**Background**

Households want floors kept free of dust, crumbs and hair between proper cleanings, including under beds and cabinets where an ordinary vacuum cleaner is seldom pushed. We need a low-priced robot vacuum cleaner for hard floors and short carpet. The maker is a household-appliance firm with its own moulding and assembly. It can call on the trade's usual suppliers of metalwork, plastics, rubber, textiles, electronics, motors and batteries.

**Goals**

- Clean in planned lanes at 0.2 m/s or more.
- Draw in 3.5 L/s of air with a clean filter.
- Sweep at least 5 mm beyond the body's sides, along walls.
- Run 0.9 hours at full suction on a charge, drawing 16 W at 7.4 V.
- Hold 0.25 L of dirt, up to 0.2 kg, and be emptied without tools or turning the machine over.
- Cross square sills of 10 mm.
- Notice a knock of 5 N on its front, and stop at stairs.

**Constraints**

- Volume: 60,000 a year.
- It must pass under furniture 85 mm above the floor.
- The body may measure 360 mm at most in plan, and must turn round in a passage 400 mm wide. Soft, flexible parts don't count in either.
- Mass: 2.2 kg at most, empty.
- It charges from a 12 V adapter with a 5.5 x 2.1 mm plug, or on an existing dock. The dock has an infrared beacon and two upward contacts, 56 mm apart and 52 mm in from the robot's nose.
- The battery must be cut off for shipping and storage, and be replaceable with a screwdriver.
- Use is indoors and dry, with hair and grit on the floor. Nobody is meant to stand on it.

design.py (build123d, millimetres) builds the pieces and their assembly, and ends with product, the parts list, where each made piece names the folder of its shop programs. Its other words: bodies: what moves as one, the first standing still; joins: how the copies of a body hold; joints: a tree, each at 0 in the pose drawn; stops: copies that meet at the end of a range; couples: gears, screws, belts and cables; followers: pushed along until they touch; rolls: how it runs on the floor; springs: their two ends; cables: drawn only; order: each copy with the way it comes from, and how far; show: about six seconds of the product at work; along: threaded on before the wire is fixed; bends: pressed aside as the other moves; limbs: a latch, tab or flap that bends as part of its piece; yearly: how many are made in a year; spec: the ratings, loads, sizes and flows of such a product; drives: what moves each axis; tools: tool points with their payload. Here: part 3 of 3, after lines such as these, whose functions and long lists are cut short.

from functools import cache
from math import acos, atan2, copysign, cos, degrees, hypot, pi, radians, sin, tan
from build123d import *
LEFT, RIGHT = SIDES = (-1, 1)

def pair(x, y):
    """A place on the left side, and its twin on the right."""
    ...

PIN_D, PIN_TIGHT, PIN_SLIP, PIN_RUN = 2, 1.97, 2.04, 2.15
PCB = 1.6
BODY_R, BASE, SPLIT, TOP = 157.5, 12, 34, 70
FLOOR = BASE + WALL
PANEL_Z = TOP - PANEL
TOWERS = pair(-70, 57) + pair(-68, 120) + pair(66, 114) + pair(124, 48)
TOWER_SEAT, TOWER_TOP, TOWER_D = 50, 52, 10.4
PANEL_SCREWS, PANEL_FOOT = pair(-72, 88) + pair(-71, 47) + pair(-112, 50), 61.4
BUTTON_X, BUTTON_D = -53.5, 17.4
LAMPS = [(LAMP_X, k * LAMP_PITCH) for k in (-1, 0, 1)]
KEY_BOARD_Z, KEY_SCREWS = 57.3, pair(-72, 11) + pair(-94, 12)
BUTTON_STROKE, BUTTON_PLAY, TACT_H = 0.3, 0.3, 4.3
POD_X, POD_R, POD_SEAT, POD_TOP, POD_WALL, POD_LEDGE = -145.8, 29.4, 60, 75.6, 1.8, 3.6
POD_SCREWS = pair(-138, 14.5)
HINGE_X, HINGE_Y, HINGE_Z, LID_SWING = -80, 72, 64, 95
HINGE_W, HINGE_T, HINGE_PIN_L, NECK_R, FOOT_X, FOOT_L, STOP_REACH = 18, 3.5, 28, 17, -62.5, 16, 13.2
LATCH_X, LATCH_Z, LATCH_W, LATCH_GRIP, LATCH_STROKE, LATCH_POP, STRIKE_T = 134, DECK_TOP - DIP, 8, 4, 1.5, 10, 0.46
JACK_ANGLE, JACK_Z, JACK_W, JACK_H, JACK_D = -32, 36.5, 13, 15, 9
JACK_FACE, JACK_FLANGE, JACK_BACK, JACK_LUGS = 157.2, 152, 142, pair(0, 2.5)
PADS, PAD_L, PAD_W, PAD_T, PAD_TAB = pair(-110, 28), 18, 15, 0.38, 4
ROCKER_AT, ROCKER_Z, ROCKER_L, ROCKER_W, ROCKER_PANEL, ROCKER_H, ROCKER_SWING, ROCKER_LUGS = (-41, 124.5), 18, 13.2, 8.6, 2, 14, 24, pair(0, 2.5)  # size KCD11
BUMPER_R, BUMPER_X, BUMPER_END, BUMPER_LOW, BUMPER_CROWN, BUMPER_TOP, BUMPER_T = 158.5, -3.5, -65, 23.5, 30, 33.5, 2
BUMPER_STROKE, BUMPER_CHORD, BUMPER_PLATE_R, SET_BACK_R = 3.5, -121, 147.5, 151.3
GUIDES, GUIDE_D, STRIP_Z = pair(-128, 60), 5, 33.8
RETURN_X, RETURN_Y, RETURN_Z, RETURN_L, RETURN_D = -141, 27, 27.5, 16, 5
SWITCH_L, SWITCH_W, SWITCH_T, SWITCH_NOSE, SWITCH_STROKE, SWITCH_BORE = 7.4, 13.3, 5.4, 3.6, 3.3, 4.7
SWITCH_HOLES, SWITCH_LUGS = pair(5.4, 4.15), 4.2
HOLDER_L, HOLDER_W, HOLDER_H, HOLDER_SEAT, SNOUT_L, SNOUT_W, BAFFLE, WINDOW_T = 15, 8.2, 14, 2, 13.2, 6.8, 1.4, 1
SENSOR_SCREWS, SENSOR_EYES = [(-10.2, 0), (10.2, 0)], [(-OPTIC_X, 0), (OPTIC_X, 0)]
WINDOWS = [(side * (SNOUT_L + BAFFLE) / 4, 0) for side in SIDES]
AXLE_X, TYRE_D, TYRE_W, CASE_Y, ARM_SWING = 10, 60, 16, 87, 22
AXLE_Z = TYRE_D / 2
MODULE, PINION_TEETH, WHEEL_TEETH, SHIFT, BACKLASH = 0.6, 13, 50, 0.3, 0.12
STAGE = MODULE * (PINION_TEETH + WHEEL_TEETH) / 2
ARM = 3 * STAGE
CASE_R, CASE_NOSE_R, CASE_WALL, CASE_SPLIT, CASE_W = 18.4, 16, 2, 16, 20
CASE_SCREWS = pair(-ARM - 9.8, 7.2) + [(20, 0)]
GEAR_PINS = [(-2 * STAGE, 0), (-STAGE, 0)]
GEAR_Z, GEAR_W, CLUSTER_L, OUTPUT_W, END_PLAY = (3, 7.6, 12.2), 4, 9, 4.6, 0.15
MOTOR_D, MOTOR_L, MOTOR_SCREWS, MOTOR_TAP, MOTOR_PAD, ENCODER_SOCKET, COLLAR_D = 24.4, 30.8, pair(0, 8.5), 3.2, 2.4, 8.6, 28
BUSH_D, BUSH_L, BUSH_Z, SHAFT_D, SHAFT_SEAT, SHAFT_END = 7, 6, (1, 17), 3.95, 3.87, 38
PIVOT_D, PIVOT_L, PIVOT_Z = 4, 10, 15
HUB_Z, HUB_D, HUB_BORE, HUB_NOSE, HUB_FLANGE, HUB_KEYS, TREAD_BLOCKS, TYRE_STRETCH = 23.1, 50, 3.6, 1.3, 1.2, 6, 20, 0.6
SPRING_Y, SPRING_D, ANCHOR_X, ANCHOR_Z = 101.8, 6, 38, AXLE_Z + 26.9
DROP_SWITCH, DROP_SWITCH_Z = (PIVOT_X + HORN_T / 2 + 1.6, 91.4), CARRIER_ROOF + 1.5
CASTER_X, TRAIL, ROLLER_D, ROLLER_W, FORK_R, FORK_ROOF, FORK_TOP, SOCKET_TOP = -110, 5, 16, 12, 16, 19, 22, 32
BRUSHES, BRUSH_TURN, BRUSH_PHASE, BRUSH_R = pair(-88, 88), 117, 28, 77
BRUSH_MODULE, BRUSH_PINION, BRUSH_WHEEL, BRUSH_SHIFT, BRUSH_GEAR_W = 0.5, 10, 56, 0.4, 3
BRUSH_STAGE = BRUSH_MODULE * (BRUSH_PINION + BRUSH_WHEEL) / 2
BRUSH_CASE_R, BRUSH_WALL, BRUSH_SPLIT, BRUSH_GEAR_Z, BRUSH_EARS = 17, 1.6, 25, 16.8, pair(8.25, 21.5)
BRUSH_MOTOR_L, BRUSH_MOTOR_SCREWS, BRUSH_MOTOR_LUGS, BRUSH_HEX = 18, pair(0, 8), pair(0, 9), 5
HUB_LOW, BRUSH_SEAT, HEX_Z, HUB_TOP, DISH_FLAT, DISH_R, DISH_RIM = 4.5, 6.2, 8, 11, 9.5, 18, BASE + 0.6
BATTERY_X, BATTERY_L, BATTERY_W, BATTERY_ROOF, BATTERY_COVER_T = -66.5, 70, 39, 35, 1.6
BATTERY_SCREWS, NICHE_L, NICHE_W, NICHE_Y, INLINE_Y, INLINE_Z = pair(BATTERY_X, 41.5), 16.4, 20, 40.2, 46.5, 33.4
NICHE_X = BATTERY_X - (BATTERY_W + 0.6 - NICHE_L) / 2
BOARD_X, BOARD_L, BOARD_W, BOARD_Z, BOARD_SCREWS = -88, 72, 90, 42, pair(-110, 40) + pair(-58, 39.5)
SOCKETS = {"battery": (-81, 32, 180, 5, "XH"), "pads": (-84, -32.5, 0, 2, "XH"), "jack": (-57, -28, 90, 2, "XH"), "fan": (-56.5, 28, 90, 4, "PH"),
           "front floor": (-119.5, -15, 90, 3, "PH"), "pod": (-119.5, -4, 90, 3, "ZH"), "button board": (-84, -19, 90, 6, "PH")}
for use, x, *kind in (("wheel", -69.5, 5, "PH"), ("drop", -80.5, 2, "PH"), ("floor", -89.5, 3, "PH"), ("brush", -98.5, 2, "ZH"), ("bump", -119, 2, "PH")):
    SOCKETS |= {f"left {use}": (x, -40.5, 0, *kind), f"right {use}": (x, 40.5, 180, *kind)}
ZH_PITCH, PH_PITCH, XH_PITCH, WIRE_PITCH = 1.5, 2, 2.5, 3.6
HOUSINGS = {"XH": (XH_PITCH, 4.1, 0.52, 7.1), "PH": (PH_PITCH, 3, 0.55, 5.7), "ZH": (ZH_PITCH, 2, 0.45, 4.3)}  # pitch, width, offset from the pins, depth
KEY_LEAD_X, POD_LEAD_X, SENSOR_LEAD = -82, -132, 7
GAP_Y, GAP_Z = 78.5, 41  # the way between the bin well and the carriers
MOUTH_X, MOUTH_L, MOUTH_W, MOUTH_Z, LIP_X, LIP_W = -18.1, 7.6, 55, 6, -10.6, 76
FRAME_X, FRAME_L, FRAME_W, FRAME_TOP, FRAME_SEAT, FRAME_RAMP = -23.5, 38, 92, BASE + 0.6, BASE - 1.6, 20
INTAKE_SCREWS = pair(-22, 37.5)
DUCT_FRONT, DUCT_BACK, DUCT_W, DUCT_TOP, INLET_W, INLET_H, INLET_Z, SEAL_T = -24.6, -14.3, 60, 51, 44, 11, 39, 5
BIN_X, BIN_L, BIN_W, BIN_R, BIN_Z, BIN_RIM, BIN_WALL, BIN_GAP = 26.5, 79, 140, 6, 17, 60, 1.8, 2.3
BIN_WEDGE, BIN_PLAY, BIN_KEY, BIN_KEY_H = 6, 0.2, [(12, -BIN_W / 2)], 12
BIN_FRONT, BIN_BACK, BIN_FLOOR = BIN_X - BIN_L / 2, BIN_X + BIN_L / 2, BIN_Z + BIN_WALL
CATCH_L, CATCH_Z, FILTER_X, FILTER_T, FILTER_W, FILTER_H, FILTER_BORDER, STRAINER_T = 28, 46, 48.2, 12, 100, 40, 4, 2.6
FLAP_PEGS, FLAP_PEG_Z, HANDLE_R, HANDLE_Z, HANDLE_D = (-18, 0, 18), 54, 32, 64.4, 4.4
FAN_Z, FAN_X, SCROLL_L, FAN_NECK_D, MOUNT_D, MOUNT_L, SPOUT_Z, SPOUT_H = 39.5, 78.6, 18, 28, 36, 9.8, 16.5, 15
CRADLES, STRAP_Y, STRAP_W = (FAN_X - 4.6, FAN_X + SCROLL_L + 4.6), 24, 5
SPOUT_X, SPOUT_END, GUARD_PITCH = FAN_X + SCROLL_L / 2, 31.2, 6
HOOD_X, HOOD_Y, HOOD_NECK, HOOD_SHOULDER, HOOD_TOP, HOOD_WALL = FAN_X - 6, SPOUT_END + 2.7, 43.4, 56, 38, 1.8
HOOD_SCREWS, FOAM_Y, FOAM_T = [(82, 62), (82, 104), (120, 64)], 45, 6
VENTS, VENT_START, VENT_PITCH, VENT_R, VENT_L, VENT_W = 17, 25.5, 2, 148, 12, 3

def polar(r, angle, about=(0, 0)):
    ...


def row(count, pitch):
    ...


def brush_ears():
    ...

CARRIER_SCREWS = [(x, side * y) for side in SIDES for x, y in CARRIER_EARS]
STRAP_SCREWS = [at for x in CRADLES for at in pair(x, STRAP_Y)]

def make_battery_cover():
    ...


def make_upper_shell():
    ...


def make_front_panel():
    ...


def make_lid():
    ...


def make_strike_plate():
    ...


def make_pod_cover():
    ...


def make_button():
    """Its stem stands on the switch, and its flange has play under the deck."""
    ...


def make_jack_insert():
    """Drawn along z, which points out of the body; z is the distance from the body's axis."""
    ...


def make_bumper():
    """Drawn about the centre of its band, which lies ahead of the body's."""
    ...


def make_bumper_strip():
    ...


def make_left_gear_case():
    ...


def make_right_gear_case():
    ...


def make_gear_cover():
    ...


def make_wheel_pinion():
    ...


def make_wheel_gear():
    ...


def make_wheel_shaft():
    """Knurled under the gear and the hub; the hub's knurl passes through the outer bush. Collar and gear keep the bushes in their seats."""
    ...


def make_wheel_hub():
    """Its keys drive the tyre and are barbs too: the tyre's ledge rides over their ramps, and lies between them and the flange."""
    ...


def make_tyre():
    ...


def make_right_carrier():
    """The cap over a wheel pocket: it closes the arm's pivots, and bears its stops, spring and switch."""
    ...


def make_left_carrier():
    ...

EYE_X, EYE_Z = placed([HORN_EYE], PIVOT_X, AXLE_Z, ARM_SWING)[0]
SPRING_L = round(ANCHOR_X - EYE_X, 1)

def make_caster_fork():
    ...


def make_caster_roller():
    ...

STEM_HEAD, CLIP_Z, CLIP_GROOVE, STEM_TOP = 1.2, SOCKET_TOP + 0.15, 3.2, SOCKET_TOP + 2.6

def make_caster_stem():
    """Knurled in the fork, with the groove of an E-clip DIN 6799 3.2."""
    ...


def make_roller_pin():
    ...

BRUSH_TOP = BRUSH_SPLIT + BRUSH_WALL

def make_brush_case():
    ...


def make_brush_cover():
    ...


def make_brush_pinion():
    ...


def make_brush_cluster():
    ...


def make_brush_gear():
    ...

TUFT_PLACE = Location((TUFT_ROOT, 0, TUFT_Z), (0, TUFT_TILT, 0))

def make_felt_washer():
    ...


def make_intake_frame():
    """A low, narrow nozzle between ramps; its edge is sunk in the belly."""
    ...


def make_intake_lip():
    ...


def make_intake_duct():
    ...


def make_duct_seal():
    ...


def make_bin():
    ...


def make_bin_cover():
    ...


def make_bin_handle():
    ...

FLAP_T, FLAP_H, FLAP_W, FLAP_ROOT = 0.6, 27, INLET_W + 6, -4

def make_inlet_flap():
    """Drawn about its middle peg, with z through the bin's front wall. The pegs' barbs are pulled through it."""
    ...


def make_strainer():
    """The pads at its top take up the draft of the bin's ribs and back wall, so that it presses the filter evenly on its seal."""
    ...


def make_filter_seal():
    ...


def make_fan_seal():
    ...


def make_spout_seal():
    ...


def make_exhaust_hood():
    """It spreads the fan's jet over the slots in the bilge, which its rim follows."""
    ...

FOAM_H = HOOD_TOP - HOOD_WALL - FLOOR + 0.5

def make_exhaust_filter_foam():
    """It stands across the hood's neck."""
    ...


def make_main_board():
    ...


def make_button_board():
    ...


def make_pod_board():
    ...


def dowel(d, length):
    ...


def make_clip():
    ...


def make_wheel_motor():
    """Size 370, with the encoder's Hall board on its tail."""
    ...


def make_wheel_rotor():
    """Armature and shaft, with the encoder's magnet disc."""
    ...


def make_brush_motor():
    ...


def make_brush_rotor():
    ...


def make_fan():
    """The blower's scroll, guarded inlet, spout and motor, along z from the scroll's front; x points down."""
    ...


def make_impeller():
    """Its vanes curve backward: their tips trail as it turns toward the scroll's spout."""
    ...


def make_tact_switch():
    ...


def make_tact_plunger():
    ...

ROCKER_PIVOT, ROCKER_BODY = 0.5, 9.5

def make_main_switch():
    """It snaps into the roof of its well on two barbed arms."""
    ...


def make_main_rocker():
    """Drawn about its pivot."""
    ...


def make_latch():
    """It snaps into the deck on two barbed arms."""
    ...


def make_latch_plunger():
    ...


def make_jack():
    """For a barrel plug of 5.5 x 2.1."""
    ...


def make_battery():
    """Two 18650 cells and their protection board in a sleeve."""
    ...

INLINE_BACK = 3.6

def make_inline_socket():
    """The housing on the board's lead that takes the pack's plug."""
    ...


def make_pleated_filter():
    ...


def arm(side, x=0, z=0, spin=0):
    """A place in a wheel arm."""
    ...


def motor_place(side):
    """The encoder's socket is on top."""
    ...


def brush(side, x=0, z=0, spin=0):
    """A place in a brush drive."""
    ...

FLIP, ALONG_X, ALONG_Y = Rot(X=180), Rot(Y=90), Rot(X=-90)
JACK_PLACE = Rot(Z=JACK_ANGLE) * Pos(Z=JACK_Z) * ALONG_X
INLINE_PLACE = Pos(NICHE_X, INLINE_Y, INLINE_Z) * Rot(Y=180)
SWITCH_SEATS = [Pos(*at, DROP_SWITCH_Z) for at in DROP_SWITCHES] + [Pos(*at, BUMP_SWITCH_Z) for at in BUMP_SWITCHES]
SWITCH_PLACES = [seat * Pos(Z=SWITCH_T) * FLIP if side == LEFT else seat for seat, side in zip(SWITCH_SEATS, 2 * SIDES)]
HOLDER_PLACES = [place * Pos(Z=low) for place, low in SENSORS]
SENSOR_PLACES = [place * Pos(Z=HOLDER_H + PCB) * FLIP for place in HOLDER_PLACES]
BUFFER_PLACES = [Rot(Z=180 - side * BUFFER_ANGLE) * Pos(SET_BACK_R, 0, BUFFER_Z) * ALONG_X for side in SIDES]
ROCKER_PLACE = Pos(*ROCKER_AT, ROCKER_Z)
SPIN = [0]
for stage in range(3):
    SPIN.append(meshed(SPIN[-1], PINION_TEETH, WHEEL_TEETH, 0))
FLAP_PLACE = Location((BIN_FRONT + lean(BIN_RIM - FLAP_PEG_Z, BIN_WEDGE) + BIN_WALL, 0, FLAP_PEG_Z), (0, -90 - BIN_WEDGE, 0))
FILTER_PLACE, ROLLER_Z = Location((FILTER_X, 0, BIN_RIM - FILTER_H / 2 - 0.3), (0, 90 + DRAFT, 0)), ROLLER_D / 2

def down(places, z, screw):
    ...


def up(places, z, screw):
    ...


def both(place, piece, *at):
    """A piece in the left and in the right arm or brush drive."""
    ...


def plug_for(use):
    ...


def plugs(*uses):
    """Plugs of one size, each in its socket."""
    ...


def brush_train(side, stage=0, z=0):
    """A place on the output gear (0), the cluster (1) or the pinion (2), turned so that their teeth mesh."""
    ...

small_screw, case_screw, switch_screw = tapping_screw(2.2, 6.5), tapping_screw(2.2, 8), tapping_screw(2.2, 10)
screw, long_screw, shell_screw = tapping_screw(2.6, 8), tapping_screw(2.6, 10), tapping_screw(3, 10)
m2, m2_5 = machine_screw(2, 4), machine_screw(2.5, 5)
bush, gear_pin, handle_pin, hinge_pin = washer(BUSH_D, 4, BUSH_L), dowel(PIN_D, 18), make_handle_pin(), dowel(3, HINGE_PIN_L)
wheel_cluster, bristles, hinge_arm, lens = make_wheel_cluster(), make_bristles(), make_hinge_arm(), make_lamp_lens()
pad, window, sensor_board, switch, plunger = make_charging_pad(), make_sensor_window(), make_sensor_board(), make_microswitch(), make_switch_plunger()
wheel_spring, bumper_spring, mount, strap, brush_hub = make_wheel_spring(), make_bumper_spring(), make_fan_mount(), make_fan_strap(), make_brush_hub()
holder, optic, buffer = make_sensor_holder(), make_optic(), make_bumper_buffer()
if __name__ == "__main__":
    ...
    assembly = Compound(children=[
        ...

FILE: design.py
        Location() * make_upper_shell(),  # Upper shell-1
        Location() * make_front_panel(),  # Front panel-1
        Location() * make_lid(),  # Lid-1
        Pos(POD_X) * make_pod_cover(),  # Pod cover-1
        Pos(BUTTON_X) * make_button(),  # Button-1
        *[Pos(*at) * lens for at in LAMPS],  # Lamp lens
        JACK_PLACE * make_jack_insert(),  # Jack insert-1
        JACK_PLACE * make_jack(),  # Jack-1
        *[Pos(*at, HINGE_Z) * Rot(X=90) * hinge_arm for at in pair(HINGE_X, HINGE_Y)],  # Hinge arm
        *[Pos(x, y - HINGE_PIN_L / 2, HINGE_Z) * ALONG_Y * hinge_pin for x, y in pair(HINGE_X, HINGE_Y)],  # Hinge pin
        Pos(LATCH_X, 0, PANEL_Z) * make_strike_plate(),  # Strike plate-1
        Pos(LATCH_X, 0, LATCH_Z) * make_latch(),  # Latch-1
        Pos(LATCH_X, 0, LATCH_Z) * make_latch_plunger(),  # Latch plunger-1
        Pos(BUMPER_X) * make_bumper(),  # Bumper-1
        Pos(GUIDES[0][0], 0, STRIP_Z) * make_bumper_strip(),  # Bumper strip-1
        *[Pos(*at, RETURN_Z) * ALONG_X * bumper_spring for at in pair(RETURN_X, RETURN_Y)],  # Bumper spring
        *[place * buffer for place in BUFFER_PLACES],  # Bumper buffer
        *[place * switch for place in SWITCH_PLACES],  # Microswitch
        *[place * plunger for place in SWITCH_PLACES],  # Switch plunger
        Location() * make_left_carrier(),  # Left carrier-1
        Location() * make_right_carrier(),  # Right carrier-1
        arm(LEFT) * make_left_gear_case(),  # Left gear case-1
        arm(RIGHT) * make_right_gear_case(),  # Right gear case-1
        *both(arm, make_gear_cover()),  # Gear cover
        *both(motor_place, make_wheel_motor()),  # Wheel motor
        *both(arm, make_wheel_rotor(), -ARM),  # Wheel rotor
        *both(arm, make_wheel_pinion(), -ARM, GEAR_Z[0] - 0.4, SPIN[0]),  # Wheel pinion
        *[arm(side, GEAR_PINS[k][0], GEAR_Z[k], SPIN[k + 1]) * wheel_cluster for k in (0, 1) for side in SIDES],  # Wheel cluster
        *[arm(side, x, 1) * gear_pin for x, y in GEAR_PINS for side in SIDES],  # Gear pin
        *both(arm, make_wheel_gear(), 0, GEAR_Z[2], SPIN[3]),  # Wheel gear
        *both(arm, make_wheel_shaft()),  # Wheel shaft
        *[arm(side, 0, z) * bush for z in BUSH_Z for side in SIDES],  # Bush
        *both(arm, dowel(PIVOT_D, PIVOT_L), -ARM, PIVOT_Z),  # Pivot pin
        *both(arm, make_wheel_hub(), 0, HUB_Z),  # Wheel hub
        *both(arm, make_tyre(), 0, HUB_Z + HUB_FLANGE),  # Tyre
        *[Pos(*at, EYE_Z) * ALONG_X * wheel_spring for at in pair(EYE_X, SPRING_Y)],  # Wheel spring
        Pos(CASTER_X) * make_caster_fork(),  # Caster fork-1
        Pos(CASTER_X) * make_caster_stem(),  # Caster stem-1
        Pos(CASTER_X, 0, CLIP_Z) * make_clip(),  # Caster clip-1
        Pos(CASTER_X + TRAIL, 0, ROLLER_Z) * ALONG_Y * make_caster_roller(),  # Caster roller-1
        Pos(CASTER_X + TRAIL, ROLLER_W / 2 + 2.36, ROLLER_Z) * ALONG_Y * make_roller_pin(),  # Roller pin-1
        *both(brush, make_brush_case()),  # Brush case
        *both(brush, make_brush_cover()),  # Brush cover
        *both(brush, FLIP * make_brush_motor(), 2 * BRUSH_STAGE, BRUSH_TOP),  # Brush motor
        *both(brush, FLIP * make_brush_rotor(), 2 * BRUSH_STAGE, BRUSH_TOP),  # Brush rotor
        *both(brush_train, make_brush_pinion(), 2, BRUSH_GEAR_Z + 3.6),  # Brush pinion
        *both(brush_train, FLIP * make_brush_cluster(), 1, BRUSH_GEAR_Z + 7),  # Brush cluster
        *both(brush, dowel(PIN_D, 10), BRUSH_STAGE, FLOOR + 0.9),  # Brush pin
        *both(brush_train, make_brush_gear()),  # Brush gear
        *both(brush, make_felt_washer(), 0, HUB_TOP),  # Felt washer
        *both(brush_train, brush_hub),  # Brush hub
        *[brush_train(side) * Rot(Z=angle) * bristles for angle in (0, 180) for side in SIDES],  # Bristles
        Location() * make_intake_frame(),  # Intake frame-1
        Pos(LIP_X, 0, FRAME_TOP) * Rot(X=90) * make_intake_lip(),  # Intake lip-1
        Location() * make_intake_duct(),  # Intake duct-1
        Location((DUCT_BACK, 0, INLET_Z), (0, 90 - BIN_WEDGE, 0)) * make_duct_seal(),  # Duct seal-1
        Location() * make_bin(),  # Bin-1
        Location() * make_bin_cover(),  # Bin cover-1
        Pos(BIN_X, 0, HANDLE_Z) * make_bin_handle(),  # Bin handle-1
        *[Location((BIN_X, side * (HANDLE_R + 5.9), HANDLE_Z), (-90 * side, 0, 0)) * handle_pin for side in SIDES],  # Handle pin
        FLAP_PLACE * make_inlet_flap(),  # Inlet flap-1
        FILTER_PLACE * Rot(Y=180) * make_strainer(),  # Strainer-1
        FILTER_PLACE * make_pleated_filter(),  # Pleated filter-1
        FILTER_PLACE * Pos(Z=FILTER_T) * make_filter_seal(),  # Filter seal-1
        Pos(FAN_X, 0, FAN_Z) * ALONG_X * make_fan(),  # Fan-1
        Pos(FAN_X, 0, FAN_Z) * ALONG_X * make_impeller(),  # Impeller-1
        Pos(FAN_X, 0, FAN_Z) * Rot(Y=-90) * mount,  # Fan mount-1
        Pos(FAN_X + SCROLL_L, 0, FAN_Z) * ALONG_X * mount,  # Fan mount-2
        *[Pos(x, 0, FAN_Z) * strap for x in CRADLES],  # Fan strap
        Pos(FAN_X - MOUNT_L - SEAL_T, 0, FAN_Z) * ALONG_X * make_fan_seal(),  # Fan seal-1
        Pos(SPOUT_X, SPOUT_END, SPOUT_Z + SPOUT_H / 2) * ALONG_Y * make_spout_seal(),  # Spout seal-1
        Location() * make_exhaust_hood(),  # Exhaust hood-1
        Pos(HOOD_X + HOOD_NECK / 2, FOAM_Y, FLOOR + FOAM_H / 2) * ALONG_Y * make_exhaust_filter_foam(),  # Exhaust filter foam-1
        Pos(BATTERY_X, 0, BATTERY_ROOF - 19.5) * make_battery(),  # Battery-1
        INLINE_PLACE * plug_for("battery"),  # Pack plug-1
        INLINE_PLACE * make_inline_socket(),  # Pack socket-1
        Pos(Z=BASE) * make_battery_cover(),  # Battery cover-1
        ROCKER_PLACE * make_main_switch(),  # Main switch-1
        ROCKER_PLACE * Pos(Z=-ROCKER_PIVOT) * Rot(X=-ROCKER_SWING / 2) * make_main_rocker(),  # Main rocker-1
        *[Pos(*at, BASE) * pad for at in PADS],  # Charging pad
        Pos(Z=BOARD_Z) * make_main_board(),  # Main board-1
        *plugs("battery"),  # Battery plug
        *plugs("left wheel", "right wheel"),  # Wheel plug
        *plugs("fan"),  # Fan plug
        *plugs("button board"),  # Button plug
        *plugs("left floor", "right floor", "front floor"),  # Sensor plug
        *plugs("pod"),  # Pod plug
        *plugs("left drop", "right drop", "left bump", "right bump"),  # Two-way plug
        *plugs("pads", "jack"),  # Charging plug
        *plugs("left brush", "right brush"),  # Brush plug
        Pos(Z=KEY_BOARD_Z) * make_button_board(),  # Button board-1
        Pos(BUTTON_X, 0, KEY_BOARD_Z + PCB) * make_tact_switch(),  # Tact switch-1
        Pos(BUTTON_X, 0, KEY_BOARD_Z + PCB) * make_tact_plunger(),  # Tact plunger-1
        Pos(Z=POD_SEAT) * make_pod_board(),  # Pod board-1
        *[place * sensor_board for place in SENSOR_PLACES],  # Sensor board
        *[place * holder for place in HOLDER_PLACES],  # Sensor holder
        *[place * Rot(Z=180) * optic for place in HOLDER_PLACES],  # Floor lamp
        *[place * optic for place in HOLDER_PLACES],  # Floor receiver
        *[place * Pos(*at) * window for place in HOLDER_PLACES for at in WINDOWS],  # Sensor window
        *up(TOWERS, TOWER_SEAT, shell_screw),  # Shell screw

        *down(CARRIER_SCREWS, AXLE_Z + 3, shell_screw),  # Carrier screw
        *[arm(side) * Pos(*at, CASE_W - CASE_WALL) * case_screw for at in CASE_SCREWS for side in SIDES],  # Case screw
        *[arm(side, -ARM) * Pos(*at, MOTOR_PAD) * m2_5 for at in MOTOR_SCREWS for side in SIDES],  # Wheel motor screw
        *[seat * Pos(*at, SWITCH_T) * switch_screw for seat in SWITCH_SEATS for at in SWITCH_HOLES],  # Switch screw
        *down(pair(ANCHOR_X, SPRING_Y), ANCHOR_Z, screw),  # Anchor screw
        *[brush(side, 2 * BRUSH_STAGE) * Pos(*at, BRUSH_SPLIT) * FLIP * m2 for at in BRUSH_MOTOR_SCREWS for side in SIDES],  # Brush motor screw
        *down(brush_ears(), BRUSH_TOP, long_screw),  # Drive screw
        *up(BRUSHES, BRUSH_SEAT, case_screw),  # Brush screw
        *down(BOARD_SCREWS, BOARD_Z + PCB, screw),  # Board screw
        *up(KEY_SCREWS, KEY_BOARD_Z, small_screw),  # Button board screw
        *[place * Pos(*at, HOLDER_H + PCB) * small_screw for place in HOLDER_PLACES for at in SENSOR_SCREWS],  # Sensor screw
        *up(POD_SCREWS, POD_SEAT - 2.2, long_screw),  # Pod screw
        *up(PANEL_SCREWS, PANEL_FOOT - 1.8, screw),  # Panel screw
        *down(GUIDES, STRIP_Z + 2, screw),  # Strip screw
        *down(STRAP_SCREWS, FAN_Z + 2.2, screw),  # Strap screw
        *down(HOOD_SCREWS, HOOD_TOP, screw),  # Hood screw
        *up(INTAKE_SCREWS, FRAME_SEAT, long_screw),  # Intake screw
        *up(BATTERY_SCREWS, BASE, screw),  # Battery screw
    ])


# The product

def made(name, material, finish, **more):
    return name, {"folder": name.lower().replace(" ", "_"), "material": material, "finish": finish, **more}


def bought(name, what, finish=None, **more):
    return name, {"bought": what, **({"finish": finish} if finish else {}), **more}


def copies(piece, *numbers):
    return [f"{piece}-{n}" for n in numbers]


def every(piece, count):
    return copies(piece, *range(1, count + 1))


def tapped(places, d, pitch):
    return [{"male": False, "d": d, "pitch": pitch, "from": [x, y, 0], "to": [x, y, -MOTOR_TAP]} for x, y in places]


def hinge(name, on, at, axis, **more):
    return {"name": name, "type": "hinge", "on": on, "moves": name, "at": list(at), "axis": axis, **more}


def slide(name, on, at, axis, travel, start=0, **more):
    return {"name": name, "type": "slide", "on": on, "moves": name, "at": list(at), "axis": axis, "range": [start, travel], **more}


def put(what, way=None, travel=60, **more):
    return {"put": [what] if isinstance(what, str) else what, **({"from": way, "travel": travel} if way else {}), **more}


WHITE, BLACK, GLOSS, GREY, NATURAL = "#f4f4f4 plastic", "#202022 plastic", "#0c0c0e plastic", "#55585c plastic", "#ece9dc plastic"
ABS, POM = "ABS", "acetal (POM)"
ABOVE, BELOW, AHEAD, BEHIND = [0, 0, 1], [0, 0, -1], [-1, 0, 0], [1, 0, 0]
HANDS = [("left", LEFT, 1), ("right", RIGHT, 2)]
WHEEL_MOTOR = "DC motor 370, 7.4 V 3 W 5000 rpm, with knurled shaft and Hall encoder"
BRUSH_MOTOR_NAME = "DC motor 310, 7.4 V 1 W 4700 rpm, with knurled shaft"
FAN = "brushless suction fan motor 7.4 V 10 W 18000 rpm, with scroll, inlet guard, driver and ball bearings"
MICROSWITCH = "long-stroke microswitch 13.3 mm, 30 V 0.1 A, 1 N, pretravel 0.8 mm, overtravel 2.5 mm"
TACT, LATCH, INLINE = "tact switch 6x6x4.3, 12 V 50 mA", "snap-in magnetic push-push latch, pushed with 2 N, holds 2 N", "inline connector pair, 5 ways, 2.5 mm, 3 A a way"
ROCKER = "snap-in rocker switch KCD11, 12 V 6 A"
PLUGS = [("Battery", "XHP-5", 1), ("Button", "PHR-6", 1), ("Wheel", "PHR-5", 2), ("Fan", "PHR-4", 1), ("Sensor", "PHR-3", 3), ("Pod", "ZHR-3", 1),
         ("Two-way", "PHR-2", 4), ("Charging", "XHP-2", 2), ("Brush", "ZHR-2", 2)]
SWITCH_NAMES = ["left drop switch", "right drop switch", "left bump switch", "right bump switch"]

PIECES = dict([
    made("Chassis", ABS, WHITE), made("Upper shell", ABS, GLOSS), made("Front panel", ABS, WHITE), made("Lid", ABS, WHITE),
    made("Pod cover", "PC", GLOSS), made("Button", ABS, GLOSS), made("Lamp lens", "acrylic", GLOSS), made("Jack insert", ABS, BLACK),
    made("Hinge arm", ABS, WHITE), made("Strike plate", "steel DC01", "nickel"),
    made("Bumper", ABS, GLOSS), made("Bumper strip", ABS, BLACK), made("Bumper spring", "stainless steel 304", "stainless steel"), made("Bumper buffer", "foam", "black foam"),
    made("Left carrier", ABS, BLACK), made("Right carrier", ABS, BLACK), made("Left gear case", ABS, GREY), made("Right gear case", ABS, GREY), made("Gear cover", ABS, GREY),
    made("Wheel pinion", POM, NATURAL), made("Wheel cluster", POM, NATURAL), made("Wheel gear", POM, NATURAL), made("Wheel shaft", "stainless steel 304", "stainless steel"),
    made("Wheel hub", "PA6", GREY), made("Tyre", "rubber NR", "black rubber"), made("Wheel spring", "spring steel", "steel"),
    made("Caster fork", POM, BLACK), made("Caster stem", "stainless steel 304", "stainless steel"), made("Caster roller", "PA6", NATURAL),
    made("Roller pin", "stainless steel 304", "stainless steel"), made("Handle pin", "stainless steel 304", "stainless steel"), made("Filter seal", "foam", "black foam"),
    made("Brush case", "PA6", GREY), made("Brush cover", "PA6", GREY), made("Brush pinion", POM, NATURAL), made("Brush cluster", POM, NATURAL), made("Brush gear", POM, NATURAL),
    made("Felt washer", "felt", "grey felt"), made("Brush hub", "PA6", BLACK),
    made("Intake frame", ABS, GREY), made("Intake lip", "rubber EPDM", "black rubber"), made("Intake duct", ABS, BLACK), made("Duct seal", "foam", "black foam"),
    made("Bin", ABS, "clear"), made("Bin cover", ABS, "clear"), made("Bin handle", ABS, GREY), made("Inlet flap", "silicone", "grey rubber"), made("Strainer", "PP", NATURAL),
    made("Fan mount", "rubber NR", "black rubber"), made("Fan strap", ABS, BLACK), made("Fan seal", "foam", "black foam"), made("Spout seal", "foam", "black foam"),
    made("Exhaust hood", ABS, BLACK), made("Exhaust filter foam", "foam", "grey foam"),
    made("Battery cover", ABS, WHITE), made("Charging pad", "steel DC01", "nickel", set=True), made("Sensor holder", ABS, BLACK), made("Sensor window", "PC", "#30080c plastic"),
    made("Main board", "FR4", "green"), made("Button board", "FR4", "green"), made("Pod board", "FR4", "green"), made("Sensor board", "FR4", "green"),
    bought("Wheel motor", WHEEL_MOTOR, "zinc steel", material="steel", grams=41, threads=tapped(MOTOR_SCREWS, 2.5, 0.45)),
    bought("Wheel rotor", WHEEL_MOTOR, "blackened steel", material="steel", grams=21),
    bought("Brush motor", BRUSH_MOTOR_NAME, "zinc steel", material="steel", grams=21, threads=tapped(BRUSH_MOTOR_SCREWS, 2, 0.4)),
    bought("Brush rotor", BRUSH_MOTOR_NAME, "steel", material="steel", grams=9),
    bought("Fan", FAN, BLACK, material="PBT", grams=95), bought("Impeller", FAN, NATURAL, material="PBT", grams=20),
    bought("Microswitch", MICROSWITCH, BLACK, material="PBT", grams=0.8), bought("Switch plunger", MICROSWITCH, "red plastic", material="PBT", grams=0.05),
    bought("Tact switch", TACT, BLACK, material="PBT", grams=0.2), bought("Tact plunger", TACT, BLACK, material="PBT", grams=0.05),
    bought("Latch", LATCH, BLACK, material="acetal", grams=2.5), bought("Latch plunger", LATCH, "nickel", material="steel", grams=2),
    bought("Main switch", ROCKER, BLACK, material="PA6", grams=1.6), bought("Main rocker", ROCKER, "red plastic", material="PA6", grams=0.4),
    bought("Floor lamp", "infrared LED 3 mm, 940 nm, 100 mA", "#8f9bb5 plastic", material="epoxy", grams=0.1),
    bought("Floor receiver", "phototransistor 3 mm with daylight filter, SFH309FA", BLACK, material="epoxy", grams=0.1),
    bought("Jack", "DC jack socket 5.5x2.1, 24 V 2 A", BLACK, material="PBT", grams=1.5),
    bought("Battery", "lithium-ion battery pack 2 x 18650, 7.4 V 2500 mAh, with protection board and thermistor", "blue plastic", grams=110),
    *[bought(f"{use} plug", f"crimp plug housing JST {size}", NATURAL, material="PA6", grams=0.2) for use, size, count in PLUGS],
    bought("Pack plug", INLINE, NATURAL, material="PA6", grams=0.3), bought("Pack socket", INLINE, NATURAL, material="PA6", grams=0.6),  # the pair hangs loose on its leads
    bought("Pleated filter", "pleated HEPA air filter 100x40x12", "white paper", material="paper", grams=10),
    bought("Bristles", "nylon bristle bundle 3x74", "black plastic", material="PA6", grams=0.3, flexible=True),
    bought("Bush", "sintered bronze bush 4x7x6", "bronze", material="bronze"),
    bought("Gear pin", "ISO2338 2x18"), bought("Brush pin", "ISO2338 2x10"), bought("Hinge pin", "ISO2338 3x28"), bought("Pivot pin", "ISO2338 4x10"), bought("Caster clip", "DIN6799 3.2"),
    bought("Wheel motor screw", "ISO7045 M2.5x5"), bought("Brush motor screw", "ISO7045 M2x4"),  # both with a locking patch
    bought("Switch screw", "TAPPING 2.2x10"),
    *[bought(f"{use} screw", "TAPPING 2.2x6.5") for use in ("Button board", "Sensor")],
    *[bought(f"{use} screw", "TAPPING 2.2x8") for use in ("Case", "Brush")],
    *[bought(f"{use} screw", "TAPPING 2.6x8") for use in ("Anchor", "Board", "Panel", "Strip", "Strap", "Hood", "Battery")],
    *[bought(f"{use} screw", "TAPPING 2.6x10") for use in ("Drive", "Pod", "Intake")],
    *[bought(f"{use} screw", "TAPPING 3x10") for use in ("Shell", "Carrier")],
])

BODIES = {
    "frame": [],
    "lid": ["Lid-1", "Strike plate-1", *every("Hinge arm", 2)],
    "button": ["Button-1", "Tact plunger-1"],  # the button only stands on the plunger, and leaves it behind in its upward play
    "latch": ["Latch plunger-1"], "bumper": ["Bumper-1"], "fan": ["Impeller-1"], "main switch": ["Main rocker-1"],
    "caster": ["Caster fork-1", "Caster stem-1", "Caster clip-1", "Roller pin-1"], "caster roller": ["Caster roller-1"],
    "bin": ["Bin-1", "Bin cover-1", "Inlet flap-1", "Strainer-1", "Pleated filter-1", "Filter seal-1", *every("Handle pin", 2)], "handle": ["Bin handle-1"],
    **{name: [f"Switch plunger-{n}"] for n, name in enumerate(SWITCH_NAMES, 1)},
}
JOINS = [
    ["Strike plate-1", "Lid-1", "glue"], ["Latch-1", "Upper shell-1", "snap"], ["Tact switch-1", "Button board-1", "solder"],
    ["Caster stem-1", "Caster fork-1", "press"], ["Roller pin-1", "Caster fork-1", "press"],
    ["Bin cover-1", "Bin-1", "snap"], ["Inlet flap-1", "Bin-1", "snap"], ["Filter seal-1", "Pleated filter-1", "glue"],
    ["Duct seal-1", "Intake duct-1", "glue"], ["Fan seal-1", "Fan mount-1", "glue"], ["Spout seal-1", "Fan-1", "glue"], ["Exhaust filter foam-1", "Chassis-1", "glue"],
    ["Main switch-1", "Chassis-1", "snap"], *[[buffer, "Chassis-1", "glue"] for buffer in every("Bumper buffer", 2)],
    *[[window, f"Sensor holder-{n}", "glue"] for n in (1, 2, 3) for window in copies("Sensor window", 2 * n - 1, 2 * n)],
    *[[f"Floor {optic}-{n}", f"Sensor board-{n}", "solder"] for n in (1, 2, 3) for optic in ("lamp", "receiver")],
]
JOINTS = [
    hinge("lid", "frame", (HINGE_X, 0, HINGE_Z), [0, -1, 0], range=[-0.4, LID_SWING], holds_by="hand"),
    slide("latch", "frame", (LATCH_X, 0, LATCH_Z), BELOW, LATCH_STROKE, -LATCH_POP),
    slide("button", "frame", (BUTTON_X, 0, TOP), BELOW, BUTTON_STROKE, -BUTTON_PLAY, holds_by=["Tact switch-1", "Tact plunger-1"]),
    slide("bumper", "frame", (GUIDES[0][0], 0, BUMPER_TOP), BEHIND, BUMPER_STROKE),  # a knock on one side also turns it a little on its two posts
    hinge("main switch", "frame", (*ROCKER_AT, ROCKER_Z - ROCKER_PIVOT), BEHIND, range=[0, ROCKER_SWING], holds_by=["Main switch-1", "Main rocker-1"]),
    hinge("fan", "frame", (FAN_X, 0, FAN_Z), BEHIND),
    hinge("caster", "frame", (CASTER_X, 0, FORK_TOP), ABOVE),
    hinge("caster roller", "caster", (CASTER_X + TRAIL, 0, ROLLER_Z), [0, -1, 0]),
    slide("bin", "frame", (BIN_X, 0, BIN_Z), ABOVE, 60, comes_out=True, after={"lid": LID_SWING}, holds_by="hand"),
    hinge("handle", "bin", (BIN_X, 0, HANDLE_Z), [0, 1, 0], range=[0, 180], after={"lid": LID_SWING}, holds_by="hand"),
    *[slide(name, "frame", place * Vertex(0, 0, SWITCH_T / 2), BEHIND, SWITCH_STROKE) for name, place in zip(SWITCH_NAMES, SWITCH_PLACES)],
]
STOPS = [
    {"joint": "lid", "at": LID_SWING, "between": ["Hinge arm-1", "Front panel-1"]},
    {"joint": "bumper", "at": 0, "between": ["Bumper-1", "Chassis-1"]}, {"joint": "bumper", "at": BUMPER_STROKE, "between": ["Bumper-1", "Chassis-1"]},
]
FOLLOWERS = [{"joint": "latch", "between": ["Latch plunger-1", "Strike plate-1"], "toward": -1}]
COUPLES, SPRINGS, MODULES = [], [], []
DRIVES = [{"joint": "fan", "by": ["Fan-1", "Impeller-1"], "rated": 0.004, "peak": 0.008, "speed": 108000}]

for hand, side, n in HANDS:
    one = lambda *pieces: [f"{piece}-{n}" for piece in pieces]
    several = lambda piece, count: copies(piece, *range(n, 2 * count + 1, 2))
    case, carrier = f"{hand.title()} gear case-1", f"{hand.title()} carrier-1"
    first, second = several("Wheel cluster", 2)
    inner_bush, outer_bush = several("Bush", 2)
    outboard, inboard, forward = [0, side, 0], [0, -side, 0], [0, -1, 0]
    BODIES |= {
        f"{hand} arm": [case, *one("Gear cover", "Wheel motor", "Pivot pin"), inner_bush, outer_bush, *several("Gear pin", 2), *several("Case screw", 3), *several("Wheel motor screw", 2)],
        f"{hand} wheel": one("Wheel shaft", "Wheel gear", "Wheel hub", "Tyre"),
        f"{hand} second gear": [second], f"{hand} first gear": [first], f"{hand} rotor": one("Wheel rotor", "Wheel pinion"),
        f"{hand} brush": [*one("Brush gear", "Brush hub", "Brush screw"), *several("Bristles", 2)],
        f"{hand} brush cluster": one("Brush cluster"), f"{hand} brush rotor": one("Brush rotor", "Brush pinion"),
    }
    JOINS += [
        [*one("Wheel pinion", "Wheel rotor"), "press"], [*one("Wheel gear", "Wheel shaft"), "press"], [*one("Wheel hub", "Wheel shaft"), "press"],
        [*one("Tyre", "Wheel hub"), "press"], [*one("Fan mount"), "Fan-1", "press"],  # these rubber rings are stretched on
        [inner_bush, case, "press"], [outer_bush, *one("Gear cover"), "press"], [*one("Pivot pin", "Gear cover"), "press"],
        [*one("Brush pinion", "Brush rotor"), "press"], *[[bundle, *one("Brush hub"), "overmould"] for bundle in several("Bristles", 2)],
        [*one("Felt washer"), "Chassis-1", "glue"], [*one("Handle pin"), "Bin cover-1", "press"],
        [*one("Charging pad"), "Chassis-1", "stake"],  # its tabs are folded over, not upset
        [*one("Hinge arm"), "Lid-1", "weld"],  # by ultrasound
    ]
    JOINTS += [
        hinge(f"{hand} arm", "frame", arm(side, -ARM).position, [0, 1, 0], range=[0, ARM_SWING], lifted=True),
        *[hinge(f"{hand} {name}", f"{hand} arm", arm(side, -k * STAGE, CASE_W / 2).position, forward) for k, name in enumerate(("wheel", "second gear", "first gear", "rotor"))],
        *[hinge(f"{hand} {name}", "frame", brush(side, k * BRUSH_STAGE, BRUSH_GEAR_Z).position, [0, 0, side]) for k, name in enumerate(("brush", "brush cluster", "brush rotor"))],
    ]
    STOPS += [{"joint": f"{hand} arm", "at": at, "between": [case, carrier]} for at in (0, ARM_SWING)]
    wheel_ratio, brush_ratio = -WHEEL_TEETH / PINION_TEETH, -BRUSH_WHEEL / BRUSH_PINION
    COUPLES += [
        {"follows": f"{hand} second gear", "drive": f"{hand} wheel", "ratio": wheel_ratio, "between": [second, *one("Wheel gear")]},
        {"follows": f"{hand} first gear", "drive": f"{hand} second gear", "ratio": wheel_ratio, "between": [first, second]},
        {"follows": f"{hand} rotor", "drive": f"{hand} first gear", "ratio": wheel_ratio, "between": [*one("Wheel pinion"), first]},
        {"follows": f"{hand} brush cluster", "drive": f"{hand} brush", "ratio": brush_ratio, "between": one("Brush cluster", "Brush gear")},
        {"follows": f"{hand} brush rotor", "drive": f"{hand} brush cluster", "ratio": brush_ratio, "between": one("Brush pinion", "Brush cluster")},
    ]
    FOLLOWERS += [
        {"joint": f"{hand} drop switch", "between": [*one("Switch plunger"), case], "toward": -1},
        {"joint": f"{hand} bump switch", "between": [f"Switch plunger-{n + 2}", "Bumper-1"], "toward": -1},
    ]
    SPRINGS += [
        {"copy": f"Wheel spring-{n}", "from": [f"{hand} arm", [EYE_X, side * SPRING_Y, EYE_Z]], "to": ["frame", [EYE_X + SPRING_L, side * SPRING_Y, EYE_Z]]},
        {"copy": f"Bumper spring-{n}", "from": ["bumper", [RETURN_X, side * RETURN_Y, RETURN_Z]], "to": ["frame", [RETURN_X + RETURN_L, side * RETURN_Y, RETURN_Z]]},
    ]
    DRIVES += [
        {"joint": f"{hand} wheel", "by": one("Wheel motor", "Wheel rotor"), "rated": 0.12, "peak": 0.3, "speed": 520},
        {"joint": f"{hand} brush", "by": one("Brush motor", "Brush rotor"), "rated": 0.025, "peak": 0.08, "speed": 900},
    ]
    MODULES += [
        {"group": f"{hand} axle", "steps": [put(one("Wheel shaft")), put(one("Wheel gear"), outboard)]},
        {"group": f"{hand} cover", "steps": [put(one("Gear cover")), put(outer_bush, inboard), put(one("Pivot pin"), outboard)]},
        {"group": f"{hand} wheel", "steps": [put(one("Wheel hub")), put(one("Tyre"), outboard)]},
        {"group": f"{hand} arm", "steps": [
            put(case), put([inner_bush, *several("Gear pin", 2)], outboard), put(one("Wheel motor", "Wheel rotor"), inboard), put(several("Wheel motor screw", 2), outboard),
            put(one("Wheel pinion"), outboard), put(first, outboard), put(second, outboard), put(f"@{hand} axle", outboard), put(f"@{hand} cover", outboard),
            put(several("Case screw", 3), outboard), put(f"@{hand} wheel", outboard)]},
        {"group": f"{hand} brush motor", "steps": [
            put(one("Brush cover")), put(one("Brush motor", "Brush rotor"), ABOVE), put(several("Brush motor screw", 2), BELOW), put(one("Brush pinion"), BELOW)]},
        {"group": f"{hand} brush drive", "steps": [
            put(one("Brush case")), put(one("Brush pin"), ABOVE), put(one("Brush gear"), ABOVE), put(one("Brush cluster"), ABOVE), put(f"@{hand} brush motor", ABOVE)]},
        {"group": f"{hand} brush", "steps": [  # the bundles lie in the mould, and the hub is moulded round them
            put(one("Brush hub")), *[put(bundle, list((brush_train(side) * Rot(Z=angle) * TUFT_PLACE).x_axis.direction), 20) for bundle, angle in zip(several("Bristles", 2), (0, 180))]]},
    ]

JACK_WAY = [*polar(-1, JACK_ANGLE), 0]
ORDER = [
    *MODULES,
    *[{"group": f"floor sensor {n}", "steps": [
        put(f"Sensor holder-{n}"), put(copies("Sensor window", 2 * n - 1, 2 * n), BELOW), put([f"Floor lamp-{n}", f"Floor receiver-{n}"], ABOVE), put(f"Sensor board-{n}", ABOVE)]} for n in (1, 2, 3)],
    {"group": "caster", "steps": [put("Caster fork-1"), put("Caster stem-1", BELOW), put("Caster roller-1", BELOW), put("Roller pin-1", [0, 1, 0])]},
    {"group": "fan", "steps": [put(["Fan-1", "Impeller-1"]), put("Fan mount-1", AHEAD), put("Fan mount-2", BEHIND), put("Fan seal-1", AHEAD), put("Spout seal-1", [0, 1, 0])]},
    {"group": "duct", "steps": [put("Intake duct-1"), put("Duct seal-1", BEHIND)]},
    {"group": "intake", "steps": [put("Intake frame-1"), put("Intake lip-1", ABOVE)]},
    {"group": "jack", "steps": [put("Jack insert-1"), put("Jack-1", JACK_WAY)]},
    {"group": "bin cover", "steps": [put("Bin cover-1"), put("Bin handle-1", ABOVE), put("Handle pin-1", [0, -1, 0]), put("Handle pin-2", [0, 1, 0])]},
    {"group": "filter", "steps": [put("Pleated filter-1"), put("Filter seal-1", BEHIND)]},
    {"group": "bin", "steps": [put("Bin-1"), put("Inlet flap-1", path=[[5, 0, 0], [0, 0, 50]]), put("@filter", ABOVE), put("Strainer-1", ABOVE), put("@bin cover", ABOVE)]},
    {"group": "lid", "steps": [put("Lid-1"), put([*every("Hinge arm", 2), "Strike plate-1"], BELOW), put("Hinge pin-1", [0, -1, 0]), put("Hinge pin-2", [0, 1, 0])]},
    {"group": "button board", "steps": [put("Button board-1"), put(["Tact switch-1", "Tact plunger-1"], ABOVE)]},
    {"group": "top", "steps": [
        put("Upper shell-1"), put("Button-1", BELOW), put("@button board", BELOW), put(every("Button board screw", 4), BELOW),
        put("Pod board-1", ABOVE), put("Pod cover-1", ABOVE), put(every("Pod screw", 2), BELOW), put(["Latch-1", "Latch plunger-1"], ABOVE),
        put("@bin", ABOVE), put("@lid", ABOVE), put(every("Lamp lens", 3), ABOVE), put("Front panel-1", ABOVE), put(every("Panel screw", len(PANEL_SCREWS)), BELOW)]},
    put("Chassis-1"), put(every("Charging pad", 2), BELOW), *[put(f"@floor sensor {n}", ABOVE) for n in (1, 2, 3)], put(every("Sensor screw", 6), ABOVE),
    put(["Main switch-1", "Main rocker-1"], BELOW), put(every("Bumper buffer", 2), AHEAD),
    put("@caster", BELOW), put("Caster clip-1", AHEAD, 12),
    put("@duct", ABOVE), put("@intake", BELOW), put(every("Intake screw", 2), BELOW),
    put("@left brush drive", ABOVE), put("@right brush drive", ABOVE), put(every("Drive screw", 4), ABOVE),
    put("@left arm", ABOVE, 70), put("@right arm", ABOVE, 70), put(["Left carrier-1", "Right carrier-1"], ABOVE), put(every("Carrier screw", 6), ABOVE),
    *[put([f"Microswitch-{n}", f"Switch plunger-{n}"], ABOVE) for n in (1, 2, 3, 4)], put(every("Switch screw", 8), ABOVE),
    put(every("Wheel spring", 2), ABOVE), put(every("Anchor screw", 2), ABOVE),
    put("@fan", ABOVE), put(every("Fan strap", 2), ABOVE), put(every("Strap screw", 4), ABOVE),
    put("Exhaust filter foam-1", ABOVE), put("Exhaust hood-1", ABOVE), put(every("Hood screw", len(HOOD_SCREWS)), ABOVE),
    put(every("Bumper spring", 2), ABOVE), put("Bumper-1", ABOVE), put("Bumper strip-1", ABOVE), put(every("Strip screw", 2), ABOVE),
    put("@jack", ABOVE), put("Main board-1", ABOVE), put(every("Board screw", 4), ABOVE),
    *[put(every(f"{use} plug", count), ABOVE, 20) for use, size, count in PLUGS],  # the top lies upside down ahead of the nose, on its two long leads, while their plugs go in
    put("@top", ABOVE, 70), put(every("Shell screw", 8), BELOW),
    put(["Pack socket-1", "Pack plug-1"], BELOW), put("Battery-1", BELOW), put("Battery cover-1", BELOW), put(every("Battery screw", 2), BELOW),
    put(every("Felt washer", 2), BELOW), put("@left brush", BELOW), put("@right brush", BELOW), put(every("Brush screw", 2), BELOW),
]

# Supply rails
#   VBAT  7.4 V, 2.4 A running, from the battery through its protection board, the inline connector (two ways a pole), the main switch and a 4 A fuse: 3.3 V converter, motor rail switch
#         The robot is shipped and stored with the main switch off; nothing then draws on the pack
#   VM    7.4 V, 2.2 A running and 4.4 A for the moment of a stall, behind a MOSFET that the controller turns off at the button, on any fault and while charging: all five motors
#   +3V3  0.5 A, from the converter: controller, inertial sensor, Wi-Fi, buzzer, pod, lamps; about 3 mA in standby
#   ENCODERS    3.3 V, 10 mA, on only with VM
#   FLOOR_LAMP  3.3 V, pulses of 3 x 42 mA, a tenth of the time; the controller takes the dark reading from the lit one, so a receiver that daylight blinds reads as a drop
#   VIN   12 V, 0.8 A, from the jack or the pads through a diode each: the two-cell charger, and an analogue input that tells the adapter from the pack
# Drivers, inputs and leads
#   wheel motors, 1.5 A at stall, which the controller limits to 1 A by their shunt: an RZ7889 bridge each; their Hall encoders: timer inputs; the wheel leads, 5 cores
#   brush motors, 0.13 A running and 0.5 A at stall: a MOSFET and a diode each, on a shunt by which the controller stops a jammed brush; the brush leads
#         The right motor's lead is crossed at its lugs, so that the two brushes turn opposite ways
#   fan, 1.4 A: its own driver on VM, with speed input and tacho pulse; the fan lead, 4 cores
#   drop and bump switches: inputs with pull-ups; floor sensors: analogue inputs; pod receiver: timer input; each on a lead of its own
#   button and lamps: the button board's lead, 6 cores
#   two-way leads: JST XH from jack and pads, JST ZH to the brush motors, JST PH to the switches, so that none fits another's socket
#   three-way leads: JST PH to the floor sensors, JST ZH to the pod
# The leads of button board and pod have loops, so that the upper shell can be laid upside down ahead of the nose; that of the battery lets its connector out of the niche.

def lead(d, finish, *corners, start="frame", bend=3.5):
    """A cable along straight runs, with bends of at least three diameters' radius."""
    points = [Vector(corner) for corner in corners]
    ways = [(b - a).normalized() for a, b in zip(points, points[1:])]
    through = [(points[0], ways[0])]
    for corner, before, after in zip(points[1:], ways, ways[1:]):
        back = max(3.2 * d, bend) * tan(radians(before.get_angle(after)) / 2)
        through += [(corner - before * back, before), (corner + after * back, after)]
    through.append((points[-1], ways[-1]))
    return {"d": d, "finish": finish, "through": [["frame" if k else start, list(at), list(way)] for k, (at, way) in enumerate(through)]}


def pins(use):
    x, y, turn, count, series = SOCKETS[use]
    return [polar(u, turn, (x, y)) for u in row(count, HOUSINGS[series][0])]


def pin_top(use):
    return BOARD_Z + PCB + 0.8 * HOUSINGS[SOCKETS[use][4]][3]


def harness(use, colours, d, terminals, leave, z, corners=(), across=ABOVE, start="frame"):
    """A wire from each terminal to its pin. They leave straight, run side by side past the corners, and turn down into their plug at the height z."""
    return [lead(d, f"{colour} rubber", end, end + Vector(leave), *[Vector(corner) + Vector(across) * beside for corner in corners], (*pin, z), (*pin, pin_top(use)), start=start)
            for colour, end, beside, pin in zip(colours.split(), map(Vector, terminals), row(len(terminals), 1.1 * d), pins(use))]


def on(place, points):
    return [(place * Pos(*point)).position for point in points]


PIN_H, OVER_PLUGS, BATTERY_WIRES = 4.6, 55, "red red white black black"
SENSOR_PADS = [(x, -SENSOR_LEAD, 0) for x in row(3, WIRE_PITCH)]
KEY_LOOP = [(-30, 0, 52.6), (-30, 36, 19), (-39, 36, 19), (-39, SOCKETS["button board"][1], 54.4)]
ROCKER_WAY = [(-58, 129), (-72, 129), (-79, 120)]
PACK_LOOP = [(-100, 104), (-100, 84), (-79, 76), (-79, 66)]  # the slack of the battery's plus leads, over the right brush case
PACK_ENDS, ROCKER_ENDS = on(INLINE_PLACE, [(x, 0, -INLINE_BACK) for x in row(5, XH_PITCH)]), on(ROCKER_PLACE, [(x, y, ROCKER_H) for _, y in ROCKER_LUGS for x in row(2, 1.6)])
CABLES = [
    *[lead(1.3, f"{colour} rubber", (NICHE_X - 0.64 * x, BATTERY_L / 2 - 1, 20), (NICHE_X - x, INLINE_Y, 20), (NICHE_X - x, INLINE_Y, INLINE_Z - PIN_H))
      for colour, x in zip(BATTERY_WIRES.split(), row(5, XH_PITCH))],
    *[lead(1.3, "red rubber", lug, (lug.X, lug.Y, z), *[(*corner, z) for corner in ROCKER_WAY + PACK_LOOP], end + Vector(0, 0, 4.4), end)
      for lug, z, end in zip(ROCKER_ENDS, (36.6, 38.1), PACK_ENDS)],
    *[lead(1.3, "red rubber", lug, (lug.X, lug.Y, z), *[(*corner, z) for corner in ROCKER_WAY], (x, 59.5, z), (x, 59.5, 58), (*pin, 58), (*pin, pin_top("battery")))
      for lug, z, x, pin in zip(ROCKER_ENDS[2:], (39.6, 41.1), (-77.6, -79.2), pins("battery"))],
    *harness("battery", BATTERY_WIRES, 1.3, PACK_ENDS, (0, 0, 4.4), 58, [(-81, 58.5, 41.4), (-81, 58.5, 58)], AHEAD)[2:],
    *harness("jack", "black red", 1.1, on(JACK_PLACE, [(0, y, JACK_BACK - 3) for x, y in JACK_LUGS]), (*polar(-19, JACK_ANGLE), 0), OVER_PLUGS,
             [(72, -GAP_Y, GAP_Z), (-26, -GAP_Y, GAP_Z), (-30, -52, OVER_PLUGS)]),
    *harness("fan", "red black blue yellow", 1.1, [(FAN_X + SCROLL_L + 20 + x, FAN_NECK_D / 2, FAN_Z) for x in row(4, 2)], (0, 16, 2.5), OVER_PLUGS,
             [(92, GAP_Y, 44), (60, GAP_Y, GAP_Z), (-26, GAP_Y, GAP_Z), (-30, 52, OVER_PLUGS)]),
    *harness("front floor", "red black blue", 0.9, on(SENSOR_PLACES[2], SENSOR_PADS), (-5.5, 0, 7), OVER_PLUGS, [(-137.5, -12, OVER_PLUGS)], [0, 1, 0]),
    *harness("pod", "red black white", 0.9, [(POD_LEAD_X, y, POD_SEAT) for y in row(3, WIRE_PITCH)], (0, 0, -8), OVER_PLUGS,
             [(-141, 12, 52), (-141, 45, 52), (-129, 45, OVER_PLUGS), (-129, -4, OVER_PLUGS)]),
    *[lead(0.9, f"{colour} rubber", (KEY_LEAD_X, pad, KEY_BOARD_Z), (KEY_LEAD_X, pad, KEY_LOOP[0][2]), *[(x, y + beside, z) for x, y, z in KEY_LOOP], (*pin, KEY_LOOP[-1][2]), (*pin, pin_top("button board")))
      for colour, pad, beside, pin in zip("red white green yellow blue black".split(), row(6, WIRE_PITCH), row(6, PH_PITCH), pins("button board"))],
]
for hand, side, n in HANDS:
    switch_lugs = [(SWITCH_L + 3, y, SWITCH_T / 2) for y in (0, SWITCH_LUGS)]  # make and common
    drop_z, (x, y), pin = DROP_SWITCH_Z + SWITCH_T / 2, PADS[n - 1], pins("pads")[side == LEFT]
    tab = x + PAD_L / 2 - 2
    CABLES += [
        *harness(f"{hand} wheel", "orange white black red yellow", 0.9, on(motor_place(side), [(u, ENCODER_SOCKET + 1.7, -MOTOR_L - PCB - 2) for u in row(5, 1.8)]), (0, 0, 17.7), 58, start=f"{hand} arm"),
        *harness(f"{hand} drop", "green black", 0.9, on(SWITCH_PLACES[n - 1], switch_lugs), (8, 0, 0), drop_z, [(-27, side * 62, drop_z)], BEHIND),
        *harness(f"{hand} bump", "white black", 0.9, on(SWITCH_PLACES[n + 1], switch_lugs), (8, 0, 0), OVER_PLUGS, [(-114.5, side * 49.5, OVER_PLUGS)], [0, side, 0]),
        *harness(f"{hand} floor", "red black blue", 0.9, on(SENSOR_PLACES[n - 1], SENSOR_PADS), (0, 0, 17.4), OVER_PLUGS, [(-58, side * 136, 42), (-80, side * 126, 44), (-86, side * 90, 54)]),
        *harness(f"{hand} brush", "red black", 0.9, on(brush(side, 2 * BRUSH_STAGE, BRUSH_TOP + BRUSH_MOTOR_L + 2), BRUSH_MOTOR_LUGS[::-side]), (0, 0, 8.4), OVER_PLUGS),
        lead(1.1, "red rubber" if side == LEFT else "black rubber", (tab, y, FLOOR + PAD_T), (tab, y, 38.5), *[(-97, -30, 38.5)] * (side == RIGHT),
             (pin[0], -50, 38.5), (pin[0], -50, OVER_PLUGS), (*pin, OVER_PLUGS), (*pin, pin_top("pads"))),
    ]

product = {
    "name": "Robot vacuum cleaner",
    "yearly": 60000,
    "pieces": PIECES,
    "bodies": BODIES,
    "joins": JOINS,
    "joints": JOINTS,
    "stops": STOPS,
    "couples": COUPLES,
    "followers": FOLLOWERS,
    "springs": SPRINGS,
    "bends": [["Fan seal-1", "Bin-1"], *[[buffer, "Bumper-1"] for buffer in every("Bumper buffer", 2)]],
    "drives": DRIVES,
    "limbs": [{"name": "flap", "of": "Inlet flap-1", "box": [[-FLAP_H, -FLAP_W, -2], [FLAP_ROOT, FLAP_W, 1]], "at": list((FLAP_PLACE * Pos(FLAP_ROOT, 0, -FLAP_T)).position), "axis": [0, -1, 0], "range": [0, 60]}],
    "rolls": {"along": AHEAD, "wheels": [["left wheel", "Tyre-1"], ["right wheel", "Tyre-2"], ["caster roller", "Caster roller-1"]]},
    "tools": [{"on": "Bin-1", "at": [BIN_X, 0, BIN_FLOOR], "payload_kg": 0.2}],
    "cables": CABLES,
    "order": ORDER,
    "show": [
        {"move": {"button": BUTTON_STROKE}, "seconds": 0.3}, {"move": {"button": 0}, "light": True, "seconds": 0.3},
        {"move": {"roll": 400, "left brush": 1440, "right brush": 1440, "fan": 7200, "flap": 60}, "seconds": 1.6, "steady": True},
        {"move": {"bumper": BUMPER_STROKE}, "seconds": 0.2},
        {"move": {"roll": 200, "bumper": 0, "left brush": 2160, "right brush": 2160, "fan": 10800}, "seconds": 0.8, "steady": True},
        {"move": {"left arm": ARM_SWING, "right arm": ARM_SWING, "caster": 180, "flap": 0}, "seconds": 0.5}, {"move": {"left arm": 0, "right arm": 0, "caster": 360}, "seconds": 0.5},
        {"move": {"lid": LID_SWING}, "seconds": 1}, {"move": {"handle": 90}, "seconds": 0.4}, {"move": {"bin": 60}, "seconds": 0.8},
    ],
    "spec": {
        "size": [BODY_R + BUMPER_R - BUMPER_X, 2 * BODY_R, POD_TOP],
        "grams": 1900,
        "volts": 7.4, "watts": 16, "run_hours": 0.9,  # at full suction
        "flows": [{"of": "air", "in": [MOUTH_X, 0, FLOOR], "out": [*polar(VENT_R, VENT_START + VENTS // 2 * VENT_PITCH), FLOOR + 3], "open": {"flap": 60}}],
    },
}
